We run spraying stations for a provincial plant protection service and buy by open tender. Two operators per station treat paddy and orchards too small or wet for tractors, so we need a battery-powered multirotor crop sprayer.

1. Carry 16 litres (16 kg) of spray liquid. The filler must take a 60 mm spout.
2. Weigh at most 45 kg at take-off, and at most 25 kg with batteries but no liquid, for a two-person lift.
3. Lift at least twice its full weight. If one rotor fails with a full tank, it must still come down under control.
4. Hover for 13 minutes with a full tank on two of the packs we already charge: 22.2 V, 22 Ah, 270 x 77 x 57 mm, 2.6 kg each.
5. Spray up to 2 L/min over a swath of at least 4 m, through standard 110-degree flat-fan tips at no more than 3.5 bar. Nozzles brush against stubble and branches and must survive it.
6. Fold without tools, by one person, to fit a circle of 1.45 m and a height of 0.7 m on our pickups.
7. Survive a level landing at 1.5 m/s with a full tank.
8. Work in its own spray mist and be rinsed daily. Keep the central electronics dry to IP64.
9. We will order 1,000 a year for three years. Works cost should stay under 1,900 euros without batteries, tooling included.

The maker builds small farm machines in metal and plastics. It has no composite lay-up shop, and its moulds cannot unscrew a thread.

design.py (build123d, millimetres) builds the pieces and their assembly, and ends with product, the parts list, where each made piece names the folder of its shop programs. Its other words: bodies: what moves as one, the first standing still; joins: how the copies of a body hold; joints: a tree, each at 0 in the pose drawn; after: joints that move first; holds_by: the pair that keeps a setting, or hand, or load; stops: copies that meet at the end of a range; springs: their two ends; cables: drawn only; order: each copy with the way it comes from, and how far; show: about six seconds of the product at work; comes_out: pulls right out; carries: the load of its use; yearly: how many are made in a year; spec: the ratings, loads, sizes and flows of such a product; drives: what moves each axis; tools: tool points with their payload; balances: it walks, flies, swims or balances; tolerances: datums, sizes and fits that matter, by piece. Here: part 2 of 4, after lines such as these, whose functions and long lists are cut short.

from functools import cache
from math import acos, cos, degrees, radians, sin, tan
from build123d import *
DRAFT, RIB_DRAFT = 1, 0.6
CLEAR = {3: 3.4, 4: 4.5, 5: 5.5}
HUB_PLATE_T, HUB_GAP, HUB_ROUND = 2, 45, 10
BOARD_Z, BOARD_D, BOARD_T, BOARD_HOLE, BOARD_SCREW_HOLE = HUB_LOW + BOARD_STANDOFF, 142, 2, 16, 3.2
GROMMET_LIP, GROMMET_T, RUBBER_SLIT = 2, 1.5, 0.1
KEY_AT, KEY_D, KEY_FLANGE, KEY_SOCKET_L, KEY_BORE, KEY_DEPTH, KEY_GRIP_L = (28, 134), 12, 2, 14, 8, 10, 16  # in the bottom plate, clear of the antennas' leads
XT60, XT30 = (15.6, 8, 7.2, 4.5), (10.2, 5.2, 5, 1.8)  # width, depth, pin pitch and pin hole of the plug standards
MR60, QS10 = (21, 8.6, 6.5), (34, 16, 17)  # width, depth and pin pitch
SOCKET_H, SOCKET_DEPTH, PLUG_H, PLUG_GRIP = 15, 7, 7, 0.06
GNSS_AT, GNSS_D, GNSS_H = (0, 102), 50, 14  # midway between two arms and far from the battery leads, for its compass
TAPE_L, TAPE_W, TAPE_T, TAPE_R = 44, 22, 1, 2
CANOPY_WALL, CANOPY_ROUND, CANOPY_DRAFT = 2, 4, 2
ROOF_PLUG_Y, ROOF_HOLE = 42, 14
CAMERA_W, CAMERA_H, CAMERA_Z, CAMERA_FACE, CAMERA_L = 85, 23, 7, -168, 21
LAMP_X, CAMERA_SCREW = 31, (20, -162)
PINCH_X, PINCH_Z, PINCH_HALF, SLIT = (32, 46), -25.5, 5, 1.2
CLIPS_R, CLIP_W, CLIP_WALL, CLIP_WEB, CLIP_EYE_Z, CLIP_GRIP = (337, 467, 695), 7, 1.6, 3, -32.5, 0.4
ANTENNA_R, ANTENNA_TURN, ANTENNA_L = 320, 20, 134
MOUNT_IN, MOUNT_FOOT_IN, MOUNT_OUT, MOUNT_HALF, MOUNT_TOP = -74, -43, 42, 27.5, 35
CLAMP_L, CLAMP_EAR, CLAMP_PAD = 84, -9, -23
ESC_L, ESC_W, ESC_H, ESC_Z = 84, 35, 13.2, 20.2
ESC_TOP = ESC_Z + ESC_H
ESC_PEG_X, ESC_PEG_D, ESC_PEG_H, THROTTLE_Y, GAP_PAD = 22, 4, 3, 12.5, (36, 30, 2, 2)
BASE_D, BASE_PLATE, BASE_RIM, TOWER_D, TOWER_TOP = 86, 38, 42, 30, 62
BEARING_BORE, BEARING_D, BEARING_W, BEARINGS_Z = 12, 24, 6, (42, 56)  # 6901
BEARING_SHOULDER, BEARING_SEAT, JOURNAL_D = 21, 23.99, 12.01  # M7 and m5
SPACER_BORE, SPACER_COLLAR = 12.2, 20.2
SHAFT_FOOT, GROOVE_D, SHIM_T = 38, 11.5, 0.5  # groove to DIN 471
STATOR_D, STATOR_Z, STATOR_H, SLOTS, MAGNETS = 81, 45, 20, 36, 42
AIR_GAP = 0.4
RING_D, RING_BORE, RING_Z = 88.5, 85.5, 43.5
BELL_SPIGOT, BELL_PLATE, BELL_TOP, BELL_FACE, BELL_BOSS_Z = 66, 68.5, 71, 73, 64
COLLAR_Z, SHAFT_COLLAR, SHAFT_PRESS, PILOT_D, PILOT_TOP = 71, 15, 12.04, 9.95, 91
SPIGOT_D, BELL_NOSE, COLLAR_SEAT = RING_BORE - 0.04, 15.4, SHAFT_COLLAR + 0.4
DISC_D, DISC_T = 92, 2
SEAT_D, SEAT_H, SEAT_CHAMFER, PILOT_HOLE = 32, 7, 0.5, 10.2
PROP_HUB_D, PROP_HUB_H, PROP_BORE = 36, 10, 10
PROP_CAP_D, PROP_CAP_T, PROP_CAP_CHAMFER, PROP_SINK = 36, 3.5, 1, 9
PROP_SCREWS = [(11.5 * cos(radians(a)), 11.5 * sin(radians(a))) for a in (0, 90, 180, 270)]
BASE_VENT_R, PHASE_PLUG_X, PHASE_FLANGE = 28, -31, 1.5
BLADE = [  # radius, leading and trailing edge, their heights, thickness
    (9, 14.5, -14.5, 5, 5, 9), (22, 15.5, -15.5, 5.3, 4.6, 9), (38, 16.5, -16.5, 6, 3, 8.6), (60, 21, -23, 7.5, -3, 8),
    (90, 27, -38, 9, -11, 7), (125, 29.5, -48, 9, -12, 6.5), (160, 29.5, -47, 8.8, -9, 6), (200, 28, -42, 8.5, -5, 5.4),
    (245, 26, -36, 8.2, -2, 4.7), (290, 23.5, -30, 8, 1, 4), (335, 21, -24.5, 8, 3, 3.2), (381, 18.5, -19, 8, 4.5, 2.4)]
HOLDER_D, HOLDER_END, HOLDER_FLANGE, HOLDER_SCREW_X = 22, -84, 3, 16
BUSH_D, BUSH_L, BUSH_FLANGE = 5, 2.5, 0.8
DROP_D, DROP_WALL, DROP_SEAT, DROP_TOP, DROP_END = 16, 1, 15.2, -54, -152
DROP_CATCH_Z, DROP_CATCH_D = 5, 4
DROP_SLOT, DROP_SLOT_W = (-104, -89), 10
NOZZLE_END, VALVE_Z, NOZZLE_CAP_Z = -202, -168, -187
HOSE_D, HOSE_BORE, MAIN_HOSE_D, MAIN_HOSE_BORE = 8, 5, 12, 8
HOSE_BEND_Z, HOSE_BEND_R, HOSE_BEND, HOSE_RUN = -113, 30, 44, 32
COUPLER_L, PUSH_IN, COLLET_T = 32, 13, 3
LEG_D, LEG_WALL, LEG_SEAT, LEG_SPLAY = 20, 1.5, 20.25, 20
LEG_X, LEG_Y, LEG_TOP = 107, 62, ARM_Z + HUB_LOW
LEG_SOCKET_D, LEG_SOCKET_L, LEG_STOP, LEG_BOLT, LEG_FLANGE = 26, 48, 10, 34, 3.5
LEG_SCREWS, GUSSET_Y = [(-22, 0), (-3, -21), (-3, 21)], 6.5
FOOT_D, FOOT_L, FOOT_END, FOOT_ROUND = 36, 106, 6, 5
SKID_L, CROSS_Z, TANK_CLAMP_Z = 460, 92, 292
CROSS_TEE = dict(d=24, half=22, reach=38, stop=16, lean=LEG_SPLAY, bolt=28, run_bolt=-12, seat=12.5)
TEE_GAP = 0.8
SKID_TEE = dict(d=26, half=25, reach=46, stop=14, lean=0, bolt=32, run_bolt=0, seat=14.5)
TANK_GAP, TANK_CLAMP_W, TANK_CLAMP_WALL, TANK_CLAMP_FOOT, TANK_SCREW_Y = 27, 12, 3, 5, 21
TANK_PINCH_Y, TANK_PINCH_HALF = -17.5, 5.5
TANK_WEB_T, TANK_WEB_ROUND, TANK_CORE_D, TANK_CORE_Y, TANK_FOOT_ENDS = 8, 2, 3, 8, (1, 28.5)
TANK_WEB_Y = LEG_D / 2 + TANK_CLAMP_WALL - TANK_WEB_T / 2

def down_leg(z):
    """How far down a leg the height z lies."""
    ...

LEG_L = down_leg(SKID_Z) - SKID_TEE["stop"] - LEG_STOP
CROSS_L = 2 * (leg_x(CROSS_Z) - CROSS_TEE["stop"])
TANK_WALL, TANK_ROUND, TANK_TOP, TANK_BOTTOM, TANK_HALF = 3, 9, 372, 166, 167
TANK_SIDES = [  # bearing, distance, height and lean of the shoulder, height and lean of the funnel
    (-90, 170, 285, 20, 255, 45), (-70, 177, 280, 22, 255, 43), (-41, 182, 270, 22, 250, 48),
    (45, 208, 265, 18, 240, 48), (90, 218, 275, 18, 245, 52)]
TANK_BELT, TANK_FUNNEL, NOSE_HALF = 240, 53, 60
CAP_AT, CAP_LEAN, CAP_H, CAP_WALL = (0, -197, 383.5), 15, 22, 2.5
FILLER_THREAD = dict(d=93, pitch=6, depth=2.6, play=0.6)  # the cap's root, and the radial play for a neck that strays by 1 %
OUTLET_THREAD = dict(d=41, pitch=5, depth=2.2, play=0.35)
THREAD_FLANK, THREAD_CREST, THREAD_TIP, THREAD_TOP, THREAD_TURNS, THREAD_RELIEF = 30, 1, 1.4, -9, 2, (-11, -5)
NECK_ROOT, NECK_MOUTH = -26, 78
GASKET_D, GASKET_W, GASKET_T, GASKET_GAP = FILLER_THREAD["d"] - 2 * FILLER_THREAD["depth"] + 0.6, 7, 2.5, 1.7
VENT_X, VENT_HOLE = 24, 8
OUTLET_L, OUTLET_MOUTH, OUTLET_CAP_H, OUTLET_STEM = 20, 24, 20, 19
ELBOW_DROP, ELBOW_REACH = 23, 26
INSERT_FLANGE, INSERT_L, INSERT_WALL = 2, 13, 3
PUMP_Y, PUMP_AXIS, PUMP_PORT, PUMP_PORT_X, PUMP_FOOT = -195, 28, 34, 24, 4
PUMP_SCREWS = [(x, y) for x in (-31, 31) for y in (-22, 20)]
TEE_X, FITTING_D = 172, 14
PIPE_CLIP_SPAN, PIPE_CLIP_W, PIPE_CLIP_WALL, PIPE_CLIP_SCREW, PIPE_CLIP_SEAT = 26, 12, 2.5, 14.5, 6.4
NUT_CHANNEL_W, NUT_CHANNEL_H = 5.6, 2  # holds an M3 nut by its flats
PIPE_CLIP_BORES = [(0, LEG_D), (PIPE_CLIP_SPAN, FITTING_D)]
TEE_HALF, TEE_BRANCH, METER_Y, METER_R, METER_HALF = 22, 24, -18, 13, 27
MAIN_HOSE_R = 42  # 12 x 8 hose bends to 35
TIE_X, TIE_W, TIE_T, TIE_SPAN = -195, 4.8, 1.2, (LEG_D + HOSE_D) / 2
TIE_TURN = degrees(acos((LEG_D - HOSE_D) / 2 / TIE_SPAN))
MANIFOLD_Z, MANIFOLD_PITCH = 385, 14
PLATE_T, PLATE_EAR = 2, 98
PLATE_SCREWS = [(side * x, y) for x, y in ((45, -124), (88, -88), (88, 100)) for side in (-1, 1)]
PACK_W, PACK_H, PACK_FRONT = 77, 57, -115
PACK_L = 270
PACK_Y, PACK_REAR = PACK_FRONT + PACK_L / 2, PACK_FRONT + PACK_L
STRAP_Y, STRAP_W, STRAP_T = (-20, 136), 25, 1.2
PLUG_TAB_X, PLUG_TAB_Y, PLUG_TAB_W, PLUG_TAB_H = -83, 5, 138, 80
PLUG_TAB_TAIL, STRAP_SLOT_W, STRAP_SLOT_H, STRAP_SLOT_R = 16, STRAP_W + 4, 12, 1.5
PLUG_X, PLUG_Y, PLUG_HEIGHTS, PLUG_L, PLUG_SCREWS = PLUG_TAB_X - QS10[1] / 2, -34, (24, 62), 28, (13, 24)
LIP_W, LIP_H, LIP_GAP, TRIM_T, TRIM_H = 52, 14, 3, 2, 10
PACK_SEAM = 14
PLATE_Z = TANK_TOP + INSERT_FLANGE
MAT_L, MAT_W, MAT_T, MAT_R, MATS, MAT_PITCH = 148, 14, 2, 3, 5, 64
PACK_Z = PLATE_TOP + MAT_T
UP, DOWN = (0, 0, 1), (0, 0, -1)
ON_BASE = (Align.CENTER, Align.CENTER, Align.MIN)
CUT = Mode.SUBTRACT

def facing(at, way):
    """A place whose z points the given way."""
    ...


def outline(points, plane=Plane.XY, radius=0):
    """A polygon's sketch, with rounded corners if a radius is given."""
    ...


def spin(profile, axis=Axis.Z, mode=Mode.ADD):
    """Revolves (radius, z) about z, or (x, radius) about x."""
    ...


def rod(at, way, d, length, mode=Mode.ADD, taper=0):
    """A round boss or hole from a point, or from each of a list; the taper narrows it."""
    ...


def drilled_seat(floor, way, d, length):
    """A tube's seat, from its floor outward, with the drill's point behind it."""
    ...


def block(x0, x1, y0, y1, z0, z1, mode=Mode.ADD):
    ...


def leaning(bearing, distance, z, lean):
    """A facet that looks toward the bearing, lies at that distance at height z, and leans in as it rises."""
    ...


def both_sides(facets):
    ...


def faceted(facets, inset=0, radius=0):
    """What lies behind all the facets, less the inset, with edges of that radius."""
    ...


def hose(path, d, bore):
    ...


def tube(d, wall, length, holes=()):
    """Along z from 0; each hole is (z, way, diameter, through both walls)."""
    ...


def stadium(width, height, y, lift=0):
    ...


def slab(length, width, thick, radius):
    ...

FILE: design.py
def make_bell(stock=0):
    """The rotor's spider. With stock: the casting before it is turned and tapped."""
    s, r, spigot, bore, nose = stock, RING_D / 2, SPIGOT_D / 2, BEARING_BORE / 2, BELL_NOSE / 2
    with BuildPart() as part:
        if stock:
            spin([(bore - s - 0.3, TOWER_TOP - s), (nose + s, TOWER_TOP - s), (nose + s + 0.1, BELL_BOSS_Z - 1 - s), (9.6, BELL_BOSS_Z - 1 - s), (10, BELL_PLATE), (spigot - 2.4, BELL_PLATE), (spigot - 2.2, BELL_SPIGOT - s),
                  (spigot + s, BELL_SPIGOT - s), (spigot + s + 0.1, BELL_PLATE - s), (r + s, BELL_PLATE - s), (r + s - 0.1, BELL_TOP), (10.2, BELL_TOP), (10, BELL_FACE + s), (bore - s + 0.2, BELL_FACE + s)])
        else:
            spin([(bore, TOWER_TOP), (nose, TOWER_TOP), (nose, BELL_BOSS_Z - 1), (9.6, BELL_BOSS_Z - 1), (10, BELL_PLATE), (spigot - 2.4, BELL_PLATE), (spigot - 2.2, BELL_SPIGOT), (spigot - 0.3, BELL_SPIGOT),
                  (spigot, BELL_SPIGOT + 0.3), (spigot, BELL_PLATE), (r, BELL_PLATE), (r, BELL_TOP), (10.2, BELL_TOP), (10, BELL_FACE), (COLLAR_SEAT / 2, BELL_FACE), (COLLAR_SEAT / 2, COLLAR_Z),
                  (bore + 0.3, COLLAR_Z), (bore, COLLAR_Z - 0.3)])
        for x, y in PROP_SCREWS:
            rod((x, y, BELL_PLATE), DOWN, 7.6, BELL_PLATE - BELL_BOSS_Z, taper=3)
            rod((x, y, BELL_TOP), UP, 7.6, BELL_FACE + s - BELL_TOP, taper=3)
            if not stock:
                rod((x, y, BELL_FACE), DOWN, 4, BELL_FACE - BELL_BOSS_Z, CUT)
        with PolarLocations(28, 8, start_angle=22.5), Locations((0, 0, BELL_PLATE - 0.5)):
            Cone(7.8, 8, BELL_TOP - BELL_PLATE + 1, align=ON_BASE, mode=CUT)
    return part.part


def make_flux_ring():
    r, bore = RING_D / 2, RING_BORE / 2
    with BuildPart() as part:
        spin([(bore, RING_Z), (r, RING_Z), (r, BELL_PLATE), (bore + 0.5, BELL_PLATE), (bore, BELL_PLATE - 0.5)])
    return part.part


CLIP_GROOVE = (BEARINGS_Z[0] - SHIM_T - 1.1, BEARINGS_Z[0] - SHIM_T)
SHAFT_PROFILE = [(JOURNAL_D / 2 - 0.7, SHAFT_FOOT), (JOURNAL_D / 2, SHAFT_FOOT + 0.7), (JOURNAL_D / 2, TOWER_TOP), (SHAFT_PRESS / 2, TOWER_TOP + 0.5), (SHAFT_PRESS / 2, COLLAR_Z),
                 (SHAFT_COLLAR / 2, COLLAR_Z), (SHAFT_COLLAR / 2, BELL_FACE - 0.2), (PILOT_D / 2, BELL_FACE - 0.2), (PILOT_D / 2, PILOT_TOP - 0.8), (PILOT_D / 2 - 0.8, PILOT_TOP)]


def make_shaft():
    with BuildPart() as part:
        spin([(0, SHAFT_FOOT), *SHAFT_PROFILE, (0, PILOT_TOP)])
        spin([(GROOVE_D / 2, CLIP_GROOVE[0]), (JOURNAL_D, CLIP_GROOVE[0]), (JOURNAL_D, CLIP_GROOVE[1]), (GROOVE_D / 2, CLIP_GROOVE[1])], mode=CUT)
    return part.part


def bolted_disc(d, thick, bore, chamfered=0):
    """What the four propeller screws pass through."""
    Cylinder(d / 2, thick, align=ON_BASE)
    if chamfered:
        chamfer(edges().sort_by(Axis.Z)[-1], chamfered)
    if bore:
        rod((0, 0, 0), UP, bore, thick, CUT)
    for x, y in PROP_SCREWS:
        rod((x, y, 0), UP, CLEAR[4], thick, CUT)


def make_spray_disc():
    with BuildPart() as part:
        bolted_disc(DISC_D, DISC_T, PILOT_HOLE)
    return part.part


def make_prop_seat():
    with BuildPart() as part:
        bolted_disc(SEAT_D, SEAT_H, PILOT_HOLE, SEAT_CHAMFER)
    return part.part


def make_prop_cap():
    with BuildPart() as part:
        bolted_disc(PROP_CAP_D, PROP_CAP_T, 0, PROP_CAP_CHAMFER)
        for x, y in PROP_SCREWS:
            rod((x, y, PROP_CAP_T), DOWN, PROP_SINK, 2.5, CUT, 45)
    return part.part


def make_stator():
    with BuildPart() as part:
        with BuildSketch():
            Circle(STATOR_D / 2)
            Circle(TOWER_D / 2 + 0.03, mode=CUT)
            with PolarLocations(35.5, SLOTS):
                Rectangle(12, 2.8, mode=CUT)
        extrude(amount=STATOR_H)
        rod((0, 0, TOWER_TOP - STATOR_Z), UP, 50, STATOR_H, CUT)
    return part.part


def make_winding():
    """Wire in the slots, and the turns over both ends."""
    with BuildPart() as part:
        with BuildSketch(), PolarLocations(34.2, SLOTS):
            Rectangle(9.2, 2.7)
        extrude(amount=STATOR_H)
        for z, way in ((0, -1), (STATOR_H, 1)):
            spin([(29, z), (39.3, z), (39.3, z + way * 1.2), (38, z + way * 2.4), (30.3, z + way * 2.4), (29, z + way * 1.2)])
    return part.part


def make_magnets():
    inside = STATOR_D / 2 + AIR_GAP
    with BuildPart() as part:
        with BuildSketch():
            Circle(RING_BORE / 2 - 0.03)
            Circle(inside, mode=CUT)
            with PolarLocations(inside, MAGNETS):
                Rectangle(2.2, 1, mode=CUT)
        extrude(amount=STATOR_H)
    return part.part


def make_bearing_inner():
    return tube(15.8, 1.9, BEARING_W)


def make_bearing_outer():
    with BuildPart() as part:
        spin([(8, 0.3), (9.9, 0.3), (9.9, 0), (BEARING_D / 2, 0), (BEARING_D / 2, BEARING_W), (9.9, BEARING_W), (9.9, BEARING_W - 0.3), (8, BEARING_W - 0.3)])
    return part.part


SPACER_L = BEARINGS_Z[1] - BEARINGS_Z[0] - BEARING_W
SPACER_PROFILE = [(BELL_NOSE / 2, SPACER_L), (BELL_NOSE / 2, 2.5), (SPACER_COLLAR / 2, 2.5), (SPACER_COLLAR / 2, 1), (BELL_NOSE / 2, 1), (BELL_NOSE / 2, 0)]


def make_bearing_spacer():
    """Between the inner rings, so that the rotor is pressed in against a sleeve under the lower one and not through the balls; its collar centres it until then."""
    with BuildPart() as part:
        spin([(SPACER_BORE / 2, SPACER_L), *SPACER_PROFILE, (SPACER_BORE / 2, 0)])
    return part.part


def aerofoil(r, lead, trail, z_lead, z_trail, thick):
    """Round at the root, cambered and sharp behind further out."""
    nose, tail = Vector(r, lead, z_lead), Vector(r, trail, z_trail)
    wing = min(max((r - 22) / 60, 0), 1)
    shares = (0.02, 0.1, 0.3, 0.55, 0.8, 0.96)
    foil, oval = (0.39, 0.78, 1, 0.84, 0.48, 0.2), (0.34, 0.7, 0.97, 1, 0.86, 0.46)
    sides = [[nose + (tail - nose) * t + Vector(0, 0, wing * 0.12 * (lead - trail) * t * (1 - t) + side * thick / 2 * (wing * f + (1 - wing) * o))
              for t, f, o in zip(shares, foil, oval)] for side in (1, -1)]
    return Face(Wire([Edge.make_spline([nose, *points, tail], parameters=[0, 0.07, 0.18, 0.38, 0.6, 0.82, 0.95, 1]) for points in sides]))


@cache
def make_propeller(hand=1):
    """30 x 9.5 inch, in one piece; hand 1 turns anticlockwise seen from above."""
    blade = Solid.make_loft([aerofoil(*row).outer_wire() for row in BLADE])
    blade = blade if hand > 0 else blade.mirror(Plane.XZ)
    with BuildPart() as part:
        Cylinder(PROP_HUB_D / 2, PROP_HUB_H, align=ON_BASE)
        with PolarLocations(0, 2):
            add(blade)
        rod((0, 0, 0), UP, PROP_BORE, PROP_HUB_H, CUT)
        for x, y in PROP_SCREWS:
            rod((x, y, 0), UP, 4.2, PROP_HUB_H, CUT)
    return part.part


CONTROLLER_SOCKET = Location(Plane((SOCKET_H - ESC_L / 2, 0, ESC_H / 2), x_dir=(0, 1, 0), z_dir=(-1, 0, 0)))
PHASE_SOCKET = Location((PHASE_PLUG_X, 0, ESC_H), (0, 0, 90))


def make_controller():
    """The potted motor controller, with a hood over its lamp, a keyed socket each for supply and motor, and a plain one for the throttle."""
    hood = MOUNT_TOP - ESC_Z - 0.2
    with BuildPart() as part:
        add(slab(ESC_L, ESC_W, ESC_H, 2))
        block(ESC_L / 2 - 3, ESC_L / 2 + 1.5, -ESC_W / 2 + 2, ESC_W / 2 - 2, 0, ESC_H)
        block(ESC_L / 2 + 0.5, ESC_L / 2 + 7, -25, 25, ESC_H, hood)
        block(ESC_L / 2 + 0.5, ESC_L / 2 + 1.5, -25, 25, 0, ESC_H)
        rod([(ESC_L / 2 + 4, side * 16, hood) for side in (-1, 1)], UP, 4.5, 1.4, taper=30)
        extrude(CONTROLLER_SOCKET * keyed(XT60[0] - 2, XT60[1] - 2, SOCKET_H), -SOCKET_DEPTH, mode=CUT)
        extrude(PHASE_SOCKET * keyed(MR60[0] - 2, MR60[1] - 2, 0), -SOCKET_DEPTH, mode=CUT)
        block(-ESC_L / 2, 1.5 - ESC_L / 2, THROTTLE_Y - 2, THROTTLE_Y + 2, ESC_H / 2 - 4, ESC_H / 2 + 4, CUT)
        rod([(side * ESC_PEG_X, 0, 0) for side in (-1, 1)], UP, ESC_PEG_D + 0.6, ESC_PEG_H + 0.5, CUT)
    return part.part


def make_phase_plug():
    """Soldered to the winding and bonded into the motor's base, it enters the controller at z = 0 as the motor comes down."""
    (width, depth, _), plate = MR60, BASE_PLATE - ESC_TOP
    with BuildPart() as part:
        extrude(keyed(width, depth, 0), plate)
        extrude(keyed(width + 2 * PHASE_FLANGE, depth + 2 * PHASE_FLANGE, plate), PHASE_FLANGE)
        extrude(keyed(width - 2 + PLUG_GRIP, depth - 2 + PLUG_GRIP, 0), 0.5 - SOCKET_DEPTH)
    return part.part


def make_gap_pad():
    """The motor's base squeezes it by a fifth, and so holds the controller down on its pegs."""
    return slab(*GAP_PAD)


def make_arm_lamp():
    with BuildPart() as part:
        with BuildSketch(Plane.YZ):
            SlotOverall(50, ESC_H - 0.2)
        extrude(amount=7)
        fillet(part.faces().sort_by(Axis.X)[-1].edges(), 3)
    return part.part


# ---------------------------------------------------------------- drop nozzle
def make_drop_holder():
    """A rubber root that yields when the nozzle is knocked; it hangs from z = 0."""
    length, seat = CLAMP_PAD - HOLDER_END, CLAMP_PAD - DROP_TOP
    with BuildPart() as part:
        with BuildSketch():
            SlotOverall(2 * HOLDER_SCREW_X + 11, 14)
            Circle(HOLDER_D / 2 + 1.5)
        extrude(amount=-HOLDER_FLANGE)
        rod((0, 0, 0), DOWN, HOLDER_D + 0.6, length, taper=0.8)
        spin([(0, 0), (DROP_D / 2 - 1, 0), (DROP_D / 2 - 1.5, -seat), (DROP_SEAT / 2, -seat), (DROP_SEAT / 2, 0.8 - length), (DROP_D / 2 + 0.3, -length), (0, -length)], mode=CUT)
        for side in (-1, 1):
            rod((side * HOLDER_SCREW_X, 0, 0), DOWN, BUSH_D, HOLDER_FLANGE, CUT)
    return part.part


def make_holder_bush():
    """Lets the screw clamp metal, and squeezes the holder's ear by a sixth."""
    bore, flange = CLEAR[3] / 2, BUSH_D / 2 + 2
    with BuildPart() as part:
        spin([(bore, 0), (BUSH_D / 2, 0), (BUSH_D / 2, -BUSH_L), (flange, -BUSH_L), (flange, -BUSH_L - BUSH_FLANGE), (bore, -BUSH_L - BUSH_FLANGE)])
    return part.part


DROP_HOLES = [(DROP_CATCH_Z, (0, 1, 0), DROP_CATCH_D, True)]


def make_drop_tube():
    """Along z from its lower end; the hose enters through the slot."""
    with BuildPart() as part:
        add(tube(DROP_D, DROP_WALL, DROP_TOP - DROP_END, DROP_HOLES))
        with BuildSketch(Plane.YZ), Locations((0, sum(DROP_SLOT) / 2 - DROP_END)):
            SlotCenterToCenter(DROP_SLOT[1] - DROP_SLOT[0], DROP_SLOT_W, rotation=90)
        extrude(amount=-DROP_D, mode=CUT)
    return part.part


def make_nozzle_body():
    """Two studs in its collar snap into the drop tube's holes; its inlet is a push-in fitting."""
    with BuildPart() as part:
        spin([(HOSE_BORE / 2, NOZZLE_END), (7.5, NOZZLE_END), (7.5, NOZZLE_CAP_Z + 4), (9, NOZZLE_CAP_Z + 4), (9, DROP_END), (10, DROP_END), (10, DROP_END + 8), (9, DROP_END + 10), (DROP_D / 2 + 0.03, DROP_END + 10),
              (DROP_D / 2 + 0.03, DROP_END), (HOSE_D / 2, DROP_END), (HOSE_D / 2, DROP_END - PUSH_IN), (HOSE_BORE / 2, DROP_END - PUSH_IN)])
        for side in (-1, 1):
            rod((0, side * (DROP_D / 2 + 0.2), DROP_END + DROP_CATCH_Z), (0, -side, 0), DROP_CATCH_D, 0.8, taper=20)
        for x, d, length in ((-6, 17, 7), (-13, 28, 11), (-24, 17, 11)):
            rod((x, 0, VALVE_Z), (-1, 0, 0), d, length)
        with Locations(facing((-18.5, 0, VALVE_Z), (1, 0, 0))), PolarLocations(14, 6):
            Box(4, 3, 11)
    return part.part


def make_nozzle_cap():
    low = NOZZLE_END - 5
    with BuildPart() as part:
        spin([(7.5, NOZZLE_CAP_Z), (11.5, NOZZLE_CAP_Z), (11.5, low + 7), (9, low), (5, low), (5, NOZZLE_END - 2), (7.5, NOZZLE_END - 2)])
        for side in (-1, 1):
            block(-1.2, 1.2, side * 9, side * 16, NOZZLE_CAP_Z - 1, low + 4)
    return part.part


def make_nozzle_tip():
    with BuildPart() as part:
        spin([(1, NOZZLE_END), (7.4, NOZZLE_END), (7.4, NOZZLE_END - 2), (4.9, NOZZLE_END - 2), (4.9, NOZZLE_END - 7), (3, NOZZLE_END - 9), (0.4, NOZZLE_END - 9), (0.4, NOZZLE_END - 7)])
        block(-0.5, 0.5, -6, 6, NOZZLE_END - 7.5, NOZZLE_END - 10, CUT)
    return part.part


HOSE_WAY = Vector(-sin(radians(HOSE_BEND)), 0, cos(radians(HOSE_BEND)))
HOSE_BEND_END = Vector(HOSE_BEND_R * (cos(radians(HOSE_BEND)) - 1), 0, HOSE_BEND_Z + HOSE_BEND_R * sin(radians(HOSE_BEND)))
COUPLER_AT = HOSE_BEND_END + HOSE_WAY * HOSE_RUN


def make_drop_hose():
    with BuildLine() as path:
        Line((0, 0, DROP_END - PUSH_IN), (0, 0, HOSE_BEND_Z))
        TangentArc((0, 0, HOSE_BEND_Z), HOSE_BEND_END, tangent=UP)
        Line(HOSE_BEND_END, COUPLER_AT + HOSE_WAY * PUSH_IN)
    return hose(path.wire(), HOSE_D, HOSE_BORE)


def push_in(mouth, way, d):
    """The seat of a hose in a push-in fitting."""
    rod(mouth, way, d, PUSH_IN, CUT)


def make_coupler():
    with BuildPart() as part:
        r = FITTING_D / 2
        spin([(HOSE_BORE / 2, 0), (r, 0), (r, 11), (r - 1.3, 14), (r - 1.3, COUPLER_L - 14), (r, COUPLER_L - 11), (r, COUPLER_L), (HOSE_BORE / 2, COUPLER_L)])
        push_in((0, 0, 0), UP, HOSE_D)
        push_in((0, 0, COUPLER_L), DOWN, HOSE_D)
    return part.part


def make_collet(d, length=COLLET_T, wall=3):
    """The release ring of a push-in fitting, whose collet bites the hose."""
    return tube(d + 2 * wall, wall, length)


# ---------------------------------------------------------------- landing gear
LEVEL = Plane(origin=(0, 0, 0), x_dir=(cos(radians(LEG_SPLAY)), 0, -sin(radians(LEG_SPLAY))), z_dir=(sin(radians(LEG_SPLAY)), 0, cos(radians(LEG_SPLAY))))  # the hub's underside, seen from a leg


def make_leg_socket(drilled=True):
    r = LEG_SOCKET_D / 2
    with BuildPart() as part:
        corners = [(-35, -13), (3, -31), (19.5, -9), (19.5, 9), (3, 31), (-35, 13)]
        top = outline(corners, LEVEL, 5)
        extrude(top, LEG_FLANGE / cos(radians(LEG_SPLAY)), dir=DOWN)
        rod((0, 0, 8), DOWN, LEG_SOCKET_D + 1, LEG_SOCKET_L + 8, taper=0.7)
        with BuildSketch(Plane(origin=(0, 0, 4), z_dir=DOWN, x_dir=(1, 0, 0))):
            RectangleRounded(8, 2 * r + 3, 1.5)
        extrude(amount=LEG_SOCKET_L + 4, taper=0.6)
        for y in (-GUSSET_Y, GUSSET_Y):
            loft([outline([(x, y - half), (-8, y - half), (-8, y + half), (x, y + half)], Plane.XY.offset(z)) for x, half, z in ((-30, 1.5, 10), (-10, 1, -26))])
        split(bisect_by=LEVEL, keep=Keep.BOTTOM)
        seat, waist = LEG_SEAT / 2, LEG_D / 2 - LEG_WALL
        spin([(0, 10), (waist + 1, 10), (waist + 0.3, -LEG_STOP), (seat - 0.6, -LEG_STOP), (seat - 0.2, 1 - LEG_SOCKET_L), (seat + 0.8, -LEG_SOCKET_L), (0, -LEG_SOCKET_L)], mode=CUT)
        if drilled:
            add(drilled_seat((0, 0, -LEG_STOP), DOWN, LEG_SEAT, LEG_SOCKET_L), mode=CUT)
            rod((0, -r - 3, -LEG_BOLT), (0, 1, 0), 3.2, 2 * r + 6, CUT)
            for x, y in LEG_SCREWS:
                rod(LEVEL.from_local_coords((x, y, 1)), -LEVEL.z_dir, CLEAR[4], LEG_FLANGE + 1.1, CUT)
    return part.part


def branch_way(lean):
    return Vector(-cos(radians(lean)), 0, sin(radians(lean)))


def tee_body(d, half, reach, lean, bolt, run_bolt, seat, **_):
    """The run lies along z, the branch toward -x, and both bolts along y."""
    way = branch_way(lean)
    with BuildPart() as branch:
        spin([(0, 0), (d / 2 - 0.2, 0), (d / 2 - 0.2, reach - 0.5), (d / 2 - 2, reach), (0, reach)])
    with BuildPart() as part:
        spin([(0, -half), (d / 2 - 1.8, -half), (d / 2, 0.5 - half), (d / 2, half - 0.5), (d / 2 - 1.8, half), (0, half)])
        add(facing((0, 0, 0), way) * branch.part)
        for at in (way * bolt, Vector(0, 0, run_bolt)):
            for side in (-1, 1):
                rod(at, (0, side, 0), 9, seat, taper=3)
                rod(at, (0, side, 0), 2.9, seat + 0.5, CUT, -2)
    return part.part


def make_cross_tee(side):
    """One half of a tee that the bolts draw onto leg and cross tube; side is the way that its back looks along y."""
    half, reach, stop, way = (*(CROSS_TEE[size] for size in ("half", "reach", "stop")), branch_way(CROSS_TEE["lean"]))
    with BuildPart() as branch:
        spin([(0, 0), (LEG_D / 2 - LEG_WALL, 0), (LEG_D / 2 - LEG_WALL, stop - 0.5), (LEG_D / 2, stop), (LEG_D / 2, reach + 1), (0, reach + 1)])
    with BuildPart() as part:
        add(tee_body(**CROSS_TEE))
        rod((0, 0, -half), UP, LEG_D, 2 * half, CUT)
        add(facing((0, 0, 0), way) * branch.part, mode=CUT)
        split(bisect_by=Plane.ZX.offset(TEE_GAP / 2), keep=Keep.TOP)
        if side < 0:
            mirror(about=Plane.XZ, mode=Mode.REPLACE)
    return part.part


def skid_tee_cores(beyond=1):
    """Drafted pins from both ends of the run, and from the branch's mouth."""
    seat, pins = LEG_SEAT / 2, []
    for way, depth, floor in ((UP, SKID_TEE["half"], 0), (DOWN, SKID_TEE["half"], 0), (branch_way(0), SKID_TEE["reach"], SKID_TEE["stop"])):
        with BuildPart() as pin:
            root = [(seat - 2, 0), (seat - 1.8, floor)] if floor else []
            spin([(0, 0), *root, (seat - 0.6, floor), (seat - 0.2, depth - 0.8), (seat + 0.6, depth), (seat + 0.6, depth + beyond), (0, depth + beyond)])
        pins.append(facing((0, 0, 0), way) * pin.part)
    return pins


def make_skid_tee(drilled=True):
    with BuildPart() as part:
        add(tee_body(**SKID_TEE))
        for pin in skid_tee_cores():
            add(pin, mode=CUT)
        if drilled:
            Cylinder(LEG_SEAT / 2, 2 * SKID_TEE["half"], mode=CUT)
            add(drilled_seat((-SKID_TEE["stop"], 0, 0), branch_way(0), LEG_SEAT, SKID_TEE["reach"]), mode=CUT)
    return part.part


LEG_HOLES = [(LEG_L + LEG_STOP - LEG_BOLT, (0, 1, 0), 3.2, True), (LEG_L + LEG_STOP - down_leg(CROSS_Z) + CROSS_TEE["run_bolt"], (0, 1, 0), 3.2, True),
             (SKID_TEE["bolt"] - SKID_TEE["stop"], (1, 0, 0), 3.2, True)]
SKID_HOLES = [(SKID_L / 2 + side * LEG_Y, (1, 0, 0), 3.2, True) for side in (-1, 1)]
CROSS_HOLES = [(z, (0, 1, 0), 3.2, True) for z in (CROSS_TEE["bolt"] - CROSS_TEE["stop"], CROSS_L - CROSS_TEE["bolt"] + CROSS_TEE["stop"])]


def make_leg():
    return tube(LEG_D, LEG_WALL, LEG_L, LEG_HOLES)


def make_skid():
    return tube(LEG_D, LEG_WALL, SKID_L, SKID_HOLES)


def make_cross_tube():
    return tube(LEG_D, LEG_WALL, CROSS_L, CROSS_HOLES)


def make_foot():
    """Its floor's inside lies at z = 0."""
    with BuildPart() as part:
        rod((0, 0, FOOT_END), DOWN, FOOT_D, FOOT_L)
        fillet(part.edges().filter_by(GeomType.CIRCLE), FOOT_ROUND)
        rod((0, 0, 0), DOWN, LEG_D - 0.8, FOOT_L, CUT)
    return part.part


def make_tank_clamp(drilled=True):
    """A slit collar on a leg, with a foot that is screwed to the tank; the web stands close to that screw, so that a landing twists it little."""
    foot = INSERT_FLANGE - TANK_GAP
    with BuildPart() as part:
        with BuildSketch() as section:
            Circle(LEG_D / 2 + TANK_CLAMP_WALL)
            with Locations((0, TANK_PINCH_Y + 2)):
                RectangleRounded(2 * TANK_PINCH_HALF, 13, 1)
            with Locations((foot / 2, TANK_WEB_Y)):
                Rectangle(-foot, TANK_WEB_T)
            with Locations((foot + TANK_CLAMP_FOOT / 2, sum(TANK_FOOT_ENDS) / 2)):
                RectangleRounded(TANK_CLAMP_FOOT, TANK_FOOT_ENDS[1] - TANK_FOOT_ENDS[0], 1)
            fillet([v for v in section.vertices() if foot + 1 < v.X < -1 and abs(v.Y - TANK_WEB_Y) < TANK_WEB_T / 2 + 0.1], TANK_WEB_ROUND)
            Circle(LEG_D / 2 - 0.5, mode=CUT)
            with Locations((0, TANK_PINCH_Y)):
                Rectangle(2, 20, mode=CUT)
        extrude(section.sketch, TANK_CLAMP_W / 2, taper=2)
        rod((foot + TANK_CLAMP_FOOT, TANK_CORE_Y, 0), UP, TANK_CORE_D, TANK_CLAMP_W / 2, CUT, -4)
        mirror(about=Plane.XY)
        if drilled:
            Cylinder(LEG_D / 2, TANK_CLAMP_W, mode=CUT)
            rod((-TANK_GAP, TANK_SCREW_Y, 0), (1, 0, 0), CLEAR[5], 12, CUT)
            rod((0, TANK_PINCH_Y, 0), (1, 0, 0), CLEAR[3], 8, CUT)
            rod((0, TANK_PINCH_Y, 0), (-1, 0, 0), 3, 8, CUT)
    return part.part


def make_pipe_clip(drilled=True):
    """Two rings, for a 20 mm tube at the origin and a fitting toward +x; one screw shuts the slit between them and squeezes both."""
    with BuildPart() as part:
        with BuildSketch() as shape:
            for x, d in PIPE_CLIP_BORES:
                with Locations((x, 0)):
                    Circle(d / 2 + PIPE_CLIP_WALL)
            Rectangle(PIPE_CLIP_SPAN, 2 * (PIPE_CLIP_SEAT + NUT_CHANNEL_H), align=(Align.MIN, Align.CENTER))
            with Locations((PIPE_CLIP_SCREW, 0)), GridLocations(0, 2 * (PIPE_CLIP_SEAT + NUT_CHANNEL_H), 1, 2):
                Rectangle(NUT_CHANNEL_W, 2 * NUT_CHANNEL_H, mode=CUT)
            Rectangle(PIPE_CLIP_SPAN, SLIT, align=(Align.MIN, Align.CENTER), mode=CUT)
            for x, d in PIPE_CLIP_BORES:
                with Locations((x, 0)):
                    Circle(d / 2 - 0.4, mode=CUT)
        extrude(shape.sketch, PIPE_CLIP_W / 2, taper=RIB_DRAFT)
        mirror(about=Plane.XY)
        if drilled:
            for x, d in PIPE_CLIP_BORES:
                rod((x, 0, -PIPE_CLIP_W / 2), UP, d, PIPE_CLIP_W, CUT)
            rod((PIPE_CLIP_SCREW, -PIPE_CLIP_SEAT, 0), (0, 1, 0), CLEAR[3], 2 * PIPE_CLIP_SEAT, CUT)
    return part.part


def make_cable_tie():
    """Round a 20 mm tube at the origin and the hose that lies on it toward +x."""
    with BuildPart() as part:
        for grow, mode in ((TIE_T, Mode.ADD), (0, CUT)):
            with BuildSketch() as loop:
                with BuildLine():
                    big = CenterArc((0, 0), LEG_D / 2 + grow, TIE_TURN, 360 - 2 * TIE_TURN)
                    small = CenterArc((TIE_SPAN, 0), HOSE_D / 2 + grow, -TIE_TURN, 2 * TIE_TURN)
                    Line(big @ 1, small @ 0)
                    Line(small @ 1, big @ 0)
                make_face()
            extrude(loop.sketch, TIE_W / 2, both=True, mode=mode)
        block(-4, 4, -LEG_D / 2 - 0.5, -LEG_D / 2 - 6, -TIE_W / 2 - 1.5, TIE_W / 2 + 1.5)
    return part.part


# ---------------------------------------------------------------- tank and spray system
LEGS = [Rot(0, 0, turn) * Pos(LEG_X, y, LEG_TOP) * Rot(0, -LEG_SPLAY, 0) for turn in (0, 180) for y in (-LEG_Y, LEG_Y)]
TANK_CLAMPS = [leg * Pos(0, 0, -down_leg(TANK_CLAMP_Z)) * Rot(180 * (k % 2), 0, 0) for k, leg in enumerate(LEGS)]
CAP = Pos(CAP_AT) * Rot(CAP_LEAN, 0, 0)
NECK_TOP = -CAP_WALL - GASKET_GAP
OUTLET_END = TANK_BOTTOM - OUTLET_L
OUTLET_CAP = Pos(0, 0, OUTLET_END - GASKET_GAP - CAP_WALL) * Rot(180, 0, 0)
_, FRONT_Y, _, _, FRONT_BELT, FRONT_FUNNEL = TANK_SIDES[0]
PUMP_SEAT = Pos(0, PUMP_Y, FRONT_BELT - (PUMP_Y + FRONT_Y) / tan(radians(FRONT_FUNNEL))) * Rot(90 + FRONT_FUNNEL, 0, 0)  # z points away from the tank, y up its slope
PUMP = PUMP_SEAT * Pos(0, 0, INSERT_FLANGE)
TANK_INSERTS = {  # by thread: places on the tank's skin, z pointing out
    4: [Pos(x, y, TANK_TOP) for x, y in PLATE_SCREWS] + [PUMP_SEAT * Pos(x, y, 0) for x, y in PUMP_SCREWS],
    5: [clamp * facing((-TANK_GAP, TANK_SCREW_Y, 0), (1, 0, 0)) for clamp in TANK_CLAMPS]}


THREAD_PHASE = Rot(0, 0, 20)


def thread_turns(r, half, depth, pitch, start, turns):
    """A right-hand helix that rises from the height `start`; its section is narrowest at the radius r, and widens inward."""
    wide = half + depth * tan(radians(THREAD_FLANK))
    with BuildPart() as part:
        with BuildLine() as path:
            Helix(pitch, turns * pitch, r, center=(0, 0, start))
        sweep(outline([(r - depth, start - wide), (r, start - half), (r, start + half), (r - depth, start + wide)], Plane.XZ), path.wire(), is_frenet=True)
    return THREAD_PHASE * part.part


def groove_start(d, pitch, depth, play):
    """Where a cap's groove starts, below its mouth; screwed tight, it bears on the underside of the neck's thread."""
    slack = (THREAD_TIP - THREAD_CREST) / 2 + play * tan(radians(THREAD_FLANK))
    return THREAD_TOP + slack - 0.03 - (THREAD_TURNS + 1) * pitch


def tank_neck(root, inset, d, pitch, depth, play):
    """As it stands under a cap with that thread; inside, the wall flows round its root."""
    r, top, foot, flare = d / 2 - depth - play - inset, NECK_TOP - inset, root - inset, 0.6 * inset
    with BuildPart() as part:
        spin([(0, foot - 1), (r + flare, foot - 1), *([(r + flare, foot), (r, foot + flare)] if inset else []), (r, top - 0.8), (r - 0.8, top), (0, top)])
        if not inset:
            add(thread_turns(d / 2 - play, THREAD_CREST / 2, depth + 0.4, pitch, THREAD_TOP - THREAD_TURNS * pitch, THREAD_TURNS))
    return part.part

def tank_body(inset):
    """The tank's skin, or with the wall as inset its room."""
    funnel = leaning(-90, FRONT_Y, FRONT_BELT, -FRONT_FUNNEL)
    facets = [Plane.XY.offset(TANK_TOP), Plane(origin=(0, 0, TANK_BOTTOM), z_dir=DOWN), leaning(0, TANK_HALF, 0, 0), leaning(0, TANK_HALF, TANK_BELT, -TANK_FUNNEL),
              leaning(0, LEG_X, LEG_TOP, LEG_SPLAY).offset(-TANK_GAP)]
    for bearing, distance, shoulder, lean, belt, slope in TANK_SIDES:
        facets += [leaning(bearing, distance, 0, 0), leaning(bearing, distance, shoulder, lean), leaning(bearing, distance, belt, -slope)]
    neck = Plane(CAP)
    nose = [neck.offset(NECK_ROOT), funnel, leaning(0, NOSE_HALF, TANK_TOP, 2), leaning(90, -100, 0, 0), Plane.XY.offset(TANK_TOP - 1), Plane(origin=(0, 0, FRONT_BELT - 20), z_dir=DOWN),
            Plane(origin=neck.from_local_coords((NOSE_HALF, -22, 0)), z_dir=neck.x_dir - neck.y_dir)]
    with BuildPart() as part:
        add(faceted(both_sides(facets), inset, TANK_ROUND - inset))
        add(faceted(both_sides(nose), inset, TANK_ROUND - inset))
        add(CAP * tank_neck(NECK_ROOT, inset, **FILLER_THREAD))
        add(OUTLET_CAP * tank_neck(NECK_TOP - OUTLET_L, inset, **OUTLET_THREAD))
    return part.part


@cache
def make_tank():
    with BuildPart() as part:
        add(tank_body(0))
        add(tank_body(TANK_WALL), mode=CUT)
        rod(CAP_AT, -Plane(CAP).z_dir, NECK_MOUTH, 10, CUT)
        rod((0, 0, OUTLET_END), UP, OUTLET_MOUTH, TANK_WALL + 1, CUT)
        for thread, places in TANK_INSERTS.items():
            for place in places:
                rod(place.position, -Plane(place).z_dir, thread + 2 * INSERT_WALL, TANK_WALL + 1, CUT)
    return part.part


def screw_cap(size, height, ribs, threaded):
    """Its top lies at z = 0. It is moulded plain and its thread is turned, in place of an unscrewing core"""
    r, bore, (relief_low, relief_high) = size["d"] / 2, size["d"] / 2 - size["depth"], THREAD_RELIEF
    spin([(0, 0), (r - 0.3, 0), (r + 1.2, -0.7), (r + 2, -2.4), (r + 2.2, -height), (r + 0.2, -height), (bore + 0.15, size["depth"] - height), (bore, -CAP_WALL), (0, -CAP_WALL)])
    with PolarLocations(r + 1.6, ribs), Locations((0, 0, -height)):
        Cone(1.3, 0.9, height - 3.5, align=ON_BASE)
    if threaded:
        rod((0, 0, relief_low), UP, size["d"] + 0.1, relief_high - relief_low, CUT)
        for turn in range(THREAD_TURNS + 1):
            add(thread_turns(r, THREAD_TIP / 2, size["depth"] + 0.2, size["pitch"], groove_start(**size) + turn * size["pitch"], 1), mode=CUT)


def make_filler_cap(threaded=True):
    with BuildPart() as part:
        screw_cap(FILLER_THREAD, CAP_H, 36, threaded)
        rod((VENT_X, 0, 0), DOWN, VENT_HOLE, CAP_WALL, CUT)
    return part.part


def make_outlet_cap(threaded=True):
    """Its stem has the size of a 12 mm hose, for a push-in elbow."""
    with BuildPart() as part:
        screw_cap(OUTLET_THREAD, OUTLET_CAP_H, 12, threaded)
        rod((0, 0, 0), UP, MAIN_HOSE_D + 0.15, OUTLET_STEM, taper=0.55)
        rod((0, 0, 0), UP, MAIN_HOSE_D + 3, 1.4, taper=45)
        rod((0, 0, -CAP_WALL), UP, MAIN_HOSE_BORE, OUTLET_STEM + CAP_WALL, CUT, RIB_DRAFT)
    return part.part


def make_cap_gasket():
    return tube(GASKET_D, GASKET_W, GASKET_T)


def make_strainer():
    """A mesh thimble; the narrow bead on its rubber rim seals the outlet with a hand's torque."""
    r, rim, bead = OUTLET_THREAD["d"] / 2 - OUTLET_THREAD["depth"] + 0.25, GASKET_GAP - 0.3, GASKET_GAP + 0.4
    with BuildPart() as part:
        spin([(r, 0), (r, rim), (16, rim), (15.5, bead), (14.5, bead), (14, rim), (11, rim), (10, 40), (0, 40), (0, 39), (9, 39), (10, 0)])
        with PolarLocations(10, 6), Locations((0, 0, 22)):
            Box(6, 5, 28, mode=CUT)
    return part.part


def make_vent():
    with BuildPart() as part:
        spin([(1, -6), (VENT_HOLE / 2 - 0.5, -6), (VENT_HOLE / 2 + 0.8, -CAP_WALL - 0.8), (VENT_HOLE / 2 + 0.8, -CAP_WALL), (VENT_HOLE / 2 + 0.35, -CAP_WALL), (VENT_HOLE / 2 + 0.35, 0), (7, 0), (7, 3), (5, 5), (1, 5)])
    return part.part


def make_tank_insert(thread):
    """Closed at its inner end and spin-welded in at z = 0, the tank's skin, in place of a moulded-in insert"""
    with BuildPart() as part:
        rod((0, 0, 0), UP, thread + 4 * INSERT_WALL, INSERT_FLANGE)
        rod((0, 0, 0), DOWN, thread + 2 * INSERT_WALL, INSERT_L)
        rod((0, 0, INSERT_FLANGE), DOWN, thread, INSERT_L, CUT)
    return part.part


def make_elbow():
    """One mouth looks up at z = 0, the other toward -x."""
    with BuildPart() as part:
        rod((0, 0, 0), DOWN, MAIN_HOSE_D + 6.5, ELBOW_DROP + 9.5)
        rod((7, 0, -ELBOW_DROP), (-1, 0, 0), MAIN_HOSE_D + 6, ELBOW_REACH + 7)
        rod((0, 0, 0), DOWN, MAIN_HOSE_BORE - 0.5, ELBOW_DROP, CUT)
        push_in((0, 0, 0), DOWN, MAIN_HOSE_D)
        rod((4, 0, -ELBOW_DROP), (-1, 0, 0), MAIN_HOSE_BORE, ELBOW_REACH + 4, CUT)
        push_in((-ELBOW_REACH, 0, -ELBOW_DROP), (1, 0, 0), MAIN_HOSE_D)
    return part.part


def make_pump():
    """Foot on z = 0, head toward +y."""
    with BuildPart() as part:
        add(slab(76, 60, PUMP_FOOT, 4))
        block(-14, 14, -26, 26, PUMP_FOOT, PUMP_AXIS - 10)
        with Locations(facing((0, 0, PUMP_AXIS), (0, 1, 0))):
            add(pump_barrel())
        rod((-PUMP_PORT_X, PUMP_PORT, PUMP_AXIS), (1, 0, 0), 19, 2 * PUMP_PORT_X)
        rod((-PUMP_PORT_X, PUMP_PORT, PUMP_AXIS), (1, 0, 0), MAIN_HOSE_BORE, 2 * PUMP_PORT_X, CUT)
        for side in (-1, 1):
            push_in((side * PUMP_PORT_X, PUMP_PORT, PUMP_AXIS), (-side, 0, 0), MAIN_HOSE_D)
        rod((0, -68, PUMP_AXIS), (0, 1, 0), 25, 46, CUT)
        rod((0, -75, PUMP_AXIS), (0, 1, 0), 6.1, 92, CUT)
        for x, y in PUMP_SCREWS:
            rod((x, y, 0), UP, CLEAR[4], PUMP_FOOT, CUT)
    return part.part


def pump_barrel():
    with BuildPart() as part:
        spin([(0, -75), (18, -75), (20, -73), (20, 0), (22, 0), (22, 18), (21, 18), (21, 44), (17, 48), (0, 48)])
    return part.part


def make_pump_rotor():
    with BuildPart() as part:
        spin([(0, -74), (3, -74), (3, -67), (12, -67), (12, -23), (3, -23), (3, 16), (0, 16)])
    return part.part


def make_pump_knob():
    with BuildPart() as part:
        spin([(0, 0), (4.5, 0), (4, 5), (0, 5)])
    return part.part


TEE_AT = Vector(TEE_X, LEG_Y, CROSS_Z + PIPE_CLIP_SPAN)
METER_AT = Vector(TEE_X, METER_Y, TEE_AT.Z)
ELBOW_AT = Vector(0, 0, OUTLET_CAP.position.Z - OUTLET_STEM + PUSH_IN)


def pump_port(side, out=0):
    return (PUMP * Pos(side * (PUMP_PORT_X + out), PUMP_PORT, PUMP_AXIS)).position


def run_of_hose(*corners):
    """Straight runs between bends of one radius."""
    with BuildLine() as path:
        FilletPolyline(*corners, radius=MAIN_HOSE_R)
    return hose(path.wire(), MAIN_HOSE_D, MAIN_HOSE_BORE)


def make_suction_hose():
    mouth, port = ELBOW_AT + Vector(-ELBOW_REACH, 0, -ELBOW_DROP), pump_port(-1, -PUSH_IN)
    return run_of_hose(mouth + Vector(PUSH_IN, 0, 0), (-76, mouth.Y, mouth.Z), (-92, -110, 158), (-86, port.Y, port.Z), port)


def make_pressure_hose():
    seat, port = METER_AT - Vector(0, METER_HALF - PUSH_IN, 0), pump_port(1, -PUSH_IN)
    return run_of_hose(seat, (seat.X, -118, seat.Z), (140, -196, 178), (58, port.Y, port.Z), port)


def make_meter_hose():
    return tube(MAIN_HOSE_D, (MAIN_HOSE_D - MAIN_HOSE_BORE) / 2, LEG_Y - TEE_BRANCH - METER_Y - METER_HALF + 2 * PUSH_IN)


def make_flow_meter():
    """A push-in fitting at each end."""
    with BuildPart() as part:
        rod((0, 0, -10), UP, 2 * METER_R, 21)
        rod((0, 0, 11), UP, 18, 4)
        with PolarLocations(METER_R, 4, start_angle=45), Locations((0, 0, 5)):
            Cylinder(3, 10)
        rod((0, -METER_HALF, 0), (0, 1, 0), MAIN_HOSE_D + 6, 2 * METER_HALF)
        rod((0, -METER_HALF, 0), (0, 1, 0), 6, 2 * METER_HALF, CUT)
        for side in (-1, 1):
            push_in((0, side * METER_HALF, 0), (0, -side, 0), MAIN_HOSE_D)
    return part.part


def make_hose_tee():
    with BuildPart() as part:
        rod((-TEE_HALF, 0, 0), (1, 0, 0), FITTING_D, 2 * TEE_HALF)
        rod((0, 0, 0), (0, -1, 0), MAIN_HOSE_D + 6, TEE_BRANCH)
        rod((-TEE_HALF, 0, 0), (1, 0, 0), 6, 2 * TEE_HALF, CUT)
        rod((0, -1, 0), (0, -1, 0), MAIN_HOSE_BORE, TEE_BRANCH, CUT)
        push_in((0, -TEE_BRANCH, 0), (0, 1, 0), MAIN_HOSE_D)
        for side in (-1, 1):
            push_in((side * TEE_HALF, 0, 0), (-side, 0, 0), HOSE_D)
    return part.part


def make_manifold():
    """One hose in from below, three out on top."""
    with BuildPart() as part:
        rod((0, 0, -14), UP, FITTING_D, 28)
        with BuildSketch(Plane.XY.offset(10)):
            SlotCenterToCenter(2 * MANIFOLD_PITCH, FITTING_D + 1)
        extrude(amount=24)
        block(-MANIFOLD_PITCH - 3, MANIFOLD_PITCH + 3, -3, 3, 13, 18, CUT)
        rod((0, 0, -14), UP, HOSE_BORE, 30, CUT)
        push_in((0, 0, -14), UP, HOSE_D)
        for k in (-1, 0, 1):
            rod((k * MANIFOLD_PITCH, 0, 16), UP, HOSE_BORE, 18, CUT)
            push_in((k * MANIFOLD_PITCH, 0, 34), DOWN, HOSE_D)
    return part.part


# ---------------------------------------------------------------- batteries and electrics
PLATE_TABS = [  # where each bend starts, the way that it leads, and the tab's width and height
    (Vector(0, PACK_FRONT - LIP_GAP + PLATE_T), Vector(0, -1), LIP_W, LIP_H),
    (Vector(0, PACK_REAR + LIP_GAP - PLATE_T), Vector(0, 1), LIP_W, LIP_H),
    (Vector(PLUG_TAB_X + 2 * PLATE_T, PLUG_TAB_Y), Vector(-1, 0), PLUG_TAB_W, PLUG_TAB_H)]
PLUG_SCREW_HOLES = [(PLUG_Y - back, z) for z in PLUG_HEIGHTS for back in PLUG_SCREWS]
PLUG_TAB_SLOPE = [(PLUG_Y, PLUG_TAB_H), *((PLUG_TAB_Y + PLUG_TAB_W / 2, z) for z in (PLUG_TAB_TAIL, PLUG_TAB_H))]  # y and z of the corner that is cut off


def plate_plan(beyond=(0, 0, 0)):
    """The battery plate seen from above; each tab runs on so far beyond the start of its bend."""
    half, ear, front = PACK_W, PLATE_EAR, PACK_FRONT
    right = [(34, front), (37, -131), (53, -131), (56, front), (half - 6, front), (ear, -97), (ear, -79), (half, -70), (half, 80), (ear, 91), (ear, 109), (half, 120), (half, PACK_REAR)]
    with BuildSketch() as sketch:
        add(outline(right + [(-x, y) for x, y in right[::-1]], radius=1.5))
        for (start, way, width, _), length in zip(PLATE_TABS, beyond):
            with Locations(Location(Plane(start + way * length, x_dir=way))):
                Rectangle(length + 2 * PLATE_T, width, align=(Align.MAX, Align.CENTER))
        with Locations(*PLATE_SCREWS):
            Circle(CLEAR[4] / 2, mode=CUT)
        with Locations((0, PACK_Y)), GridLocations(PACK_W, MAT_PITCH, 2, MATS - 1):
            RectangleRounded(50, 44, 8, mode=CUT)
        with Locations((-half, STRAP_Y[0])):
            RectangleRounded(STRAP_SLOT_H, STRAP_SLOT_W, STRAP_SLOT_R, align=(Align.MAX, Align.CENTER), mode=CUT)
    return sketch.sketch


def make_battery_plate():
    """A lip at each end stops the packs, and a tab at the side carries their sockets; it runs back over the front strap as a brace against the plugs' push and pull."""
    t = PLATE_T
    with BuildPart() as part:
        extrude(plate_plan(), t)
        for start, way, width, height in PLATE_TABS:
            with BuildSketch(Plane(start, x_dir=way, z_dir=way.cross(Vector(UP)))):
                with BuildLine():
                    RadiusArc((0, 0), (2 * t, 2 * t), -2 * t)
                    Polyline((2 * t, 2 * t), (2 * t, height), (t, height), (t, 2 * t))
                    RadiusArc((t, 2 * t), (0, t), t)
                    Line((0, t), (0, 0))
                make_face()
            extrude(amount=width / 2, both=True)
        rod([(PLUG_TAB_X, y, z) for y, z in PLUG_SCREW_HOLES], (1, 0, 0), CLEAR[3], t, CUT)
        extrude(outline(PLUG_TAB_SLOPE, Plane.YZ.offset(PLUG_TAB_X)), t, dir=(1, 0, 0), mode=CUT)
        with BuildSketch(Plane.YZ.offset(PLUG_TAB_X)), Locations((STRAP_Y[0], 0)):
            RectangleRounded(STRAP_SLOT_W, 2 * STRAP_SLOT_H, STRAP_SLOT_R)
        extrude(amount=2 * t, mode=CUT)
    return part.part


def make_edge_trim():
    """Pads a lip, whose top edge lies along x at the origin."""
    with BuildPart() as part:
        block(-LIP_W / 2, LIP_W / 2, -PLATE_T / 2 - TRIM_T, PLATE_T / 2 + TRIM_T, TRIM_T - TRIM_H, TRIM_T)
        fillet(part.edges().filter_by(Axis.X).group_by(Axis.Z)[-1], TRIM_T)
        block(-LIP_W / 2, LIP_W / 2, 0.2 - PLATE_T / 2, PLATE_T / 2 - 0.2, -TRIM_H, 0, CUT)
    return part.part


def make_battery_mat():
    return slab(MAT_L, MAT_W, MAT_T, MAT_R)


def make_battery():
    with BuildPart() as part:
        Box(PACK_W - 0.2, PACK_L, PACK_H, align=ON_BASE)
        fillet(part.edges(), 2)
        with BuildSketch(Plane.XZ.offset(PACK_L / 2)), Locations((0, PACK_H / 2 - 1)):
            RectangleRounded(60, 38, 16)
        extrude(amount=-1.5, mode=CUT)
        with BuildSketch(Plane.XZ.offset(PACK_L / 2 - PACK_SEAM)), Locations((0, PACK_H / 2)):
            Rectangle(PACK_W, PACK_H + 1)
            RectangleRounded(PACK_W - 1.2, PACK_H - 1, 1.5, mode=CUT)
        extrude(amount=1, mode=CUT)
    return part.part


def make_strap():
    height = PACK_Z + PACK_H - PLATE_Z
    with BuildPart() as part:
        with BuildSketch(Plane.XZ), Locations((0, height / 2)):
            RectangleRounded(2 * (PACK_W + STRAP_T), height + 2 * STRAP_T, STRAP_T)
            Rectangle(2 * PACK_W, height, mode=CUT)
        extrude(amount=STRAP_W / 2, both=True)
        block(10, 40, -STRAP_W / 2 - 2, STRAP_W / 2 + 2, height + STRAP_T / 2, height + 5)
    return part.part


def make_power_socket():
    """QS10, keyed like an XT plug; its mouth lies at z = 0, and two screws hold its side."""
    width, depth, _ = QS10
    with BuildPart() as part:
        extrude(keyed(width, depth, 0), PLUG_L)
        extrude(keyed(width - 4, depth - 4, 0), 10, mode=CUT)
        rod([(0, -depth / 2, z) for z in PLUG_SCREWS], (0, 1, 0), 3, depth / 2, CUT)
    return part.part


def make_power_plug():
    """Both poles of one pack."""
    width, depth, _ = QS10
    with BuildPart() as part:
        extrude(keyed(width, depth, 0), -PLUG_L)
        extrude(keyed(width - 4 + PLUG_GRIP, depth - 4 + PLUG_GRIP, 0), 9.5)
    return part.part


def keyed(width, depth, z):
    """The outline of an XT plug: the two corners at the minus pole, toward -x, are cut, so that it goes in one way only."""
    w, d, c = width / 2, depth / 2, depth / 3
    return outline([(w, d), (c - w, d), (-w, d - c), (-w, c - d), (c - w, -d), (w, -d)], Plane.XY.offset(z))


def make_xt_socket(size):
    with BuildPart() as part:
        extrude(keyed(*size[:2], 0), SOCKET_H)
        extrude(keyed(size[0] - 2, size[1] - 2, SOCKET_H), -SOCKET_DEPTH, mode=CUT)
        rod([(side * size[2] / 2, 0, 0) for side in (-1, 1)], DOWN, size[3] - 0.3, BOARD_T + 1)
    return part.part


def make_xt_plug(size):
    with BuildPart() as part:
        extrude(keyed(*size[:2], SOCKET_H), PLUG_H)
        extrude(keyed(size[0] - 2 + PLUG_GRIP, size[1] - 2 + PLUG_GRIP, SOCKET_H), 0.5 - SOCKET_DEPTH)
    return part.part


def make_module(size):
    """A cased module with a row of keyed signal sockets on each end."""
    with BuildPart() as part:
        add(slab(*size, 3))
        chamfer(part.faces().sort_by(Axis.Z)[-1].edges(), 1)
        for side in (-1, 1):
            with Locations((side * size[0] / 2, 0, size[2] / 2)), GridLocations(0, 10, 1, int(size[1] // 11)):
                Box(3, 8, 5, mode=CUT)
    return part.part


def make_gnss():
    with BuildPart() as part:
        Cylinder(GNSS_D / 2, GNSS_H, align=ON_BASE)
        fillet(part.edges().sort_by(Axis.Z)[-1], 5)
    return part.part


def make_tape():
    return slab(TAPE_L, TAPE_W, TAPE_T, TAPE_R)


def make_camera():
    with BuildPart() as part:
        extrude(stadium(CAMERA_W, CAMERA_H, CAMERA_FACE), CAMERA_L, dir=(0, 1, 0))
        rod((0, CAMERA_FACE, CAMERA_Z), (0, -1, 0), 15, 7)
        rod((0, CAMERA_FACE - 7, CAMERA_Z), (0, 1, 0), 10, 1.5, CUT)
        for side in (-1, 1):
            rod((side * LAMP_X, CAMERA_FACE, CAMERA_Z), (0, 1, 0), 15, 2, CUT)
            rod((side * CAMERA_SCREW[0], CAMERA_SCREW[1], CAMERA_Z - CAMERA_H / 2), UP, 3, 7, CUT)
    return part.part


def make_camera_lamp():
    with BuildPart() as part:
        spin([(0, -2), (7.5, -2), (7.5, 0.3), (5, 1.4), (0, 1.8)])
    return part.part


def make_antenna():
    """A barbed stub along x for the clip's eye, and a whip that hangs from its knuckle."""
    with BuildPart() as part:
        r, half = HOSE_D / 2, CLIP_W / 2
        spin([(-CLIP_W, 0), (-CLIP_W, r - 0.3), (-half - 0.5, r + 0.7), (-half, r + 0.7), (-half, r + 0.15), (half, r + 0.15), (half, r + 0.7), (10, r + 0.7), (10, 0)], Axis.X)
        rod((10, 0, 5), DOWN, 10, 22)
        rod((10, 0, -17), DOWN, 9, ANTENNA_L - 17, taper=0.3)
    return part.part


def make_grommet(_, slot, leads):
    """Split along its holes, it closes round leads that have their plugs on."""
    with BuildPart() as part:
        for lip, z, thick in ((GROMMET_LIP, -GROMMET_T, GROMMET_T), (0, 0, HUB_PLATE_T), (GROMMET_LIP, HUB_PLATE_T, GROMMET_T)):
            with BuildSketch(Plane.XY.offset(z)):
                SlotOverall(*(size + 2 * lip for size in slot))
            extrude(amount=thick)
        for x, d in leads:
            rod((x, 0, -GROMMET_T), UP, d, HUB_PLATE_T + 2 * GROMMET_T, CUT)
        block(-slot[0], leads[-1][0], -RUBBER_SLIT / 2, RUBBER_SLIT / 2, -GROMMET_T, HUB_PLATE_T + GROMMET_T, CUT)
    return part.part


def make_key_socket():
    """Its mouth looks down; the bottom plate's underside lies at z = 0."""
    with BuildPart() as part:
        rod((0, 0, -KEY_FLANGE), UP, KEY_D + 4, KEY_FLANGE)
        rod((0, 0, 0), UP, KEY_D, KEY_SOCKET_L)
        rod((0, 0, -KEY_FLANGE), UP, KEY_BORE, KEY_DEPTH, CUT)
    return part.part


def make_arming_key():
    """Closes the socket's two contacts."""
    with BuildPart() as part:
        rod((0, 0, -KEY_FLANGE), DOWN, KEY_D + 2, KEY_GRIP_L)
        rod((0, 0, -KEY_FLANGE), UP, KEY_BORE + PLUG_GRIP, KEY_DEPTH - 0.5)
    return part.part


def make_roof_plug():
    with BuildPart() as part:
        spin([(0, -5), (ROOF_HOLE / 2 - 1, -5), (ROOF_HOLE / 2 + 0.6, -3), (ROOF_HOLE / 2 + 0.6, -CANOPY_WALL), (ROOF_HOLE / 2, -CANOPY_WALL), (ROOF_HOLE / 2, 0), (10.5, 0), (10, 1), (0, 1.6)])
    return part.part


# ---------------------------------------------------------------- standard fasteners
def key_socket(z, flats, depth):
    with BuildSketch(Plane.XY.offset(z)) as sketch:
        RegularPolygon(flats / 2, 6, major_radius=False)
    extrude(sketch.sketch, -depth, mode=CUT)


def shank(d, length):
    return [(0, -length), (0.38 * d, -length), (d / 2, 0.12 * d - length)]
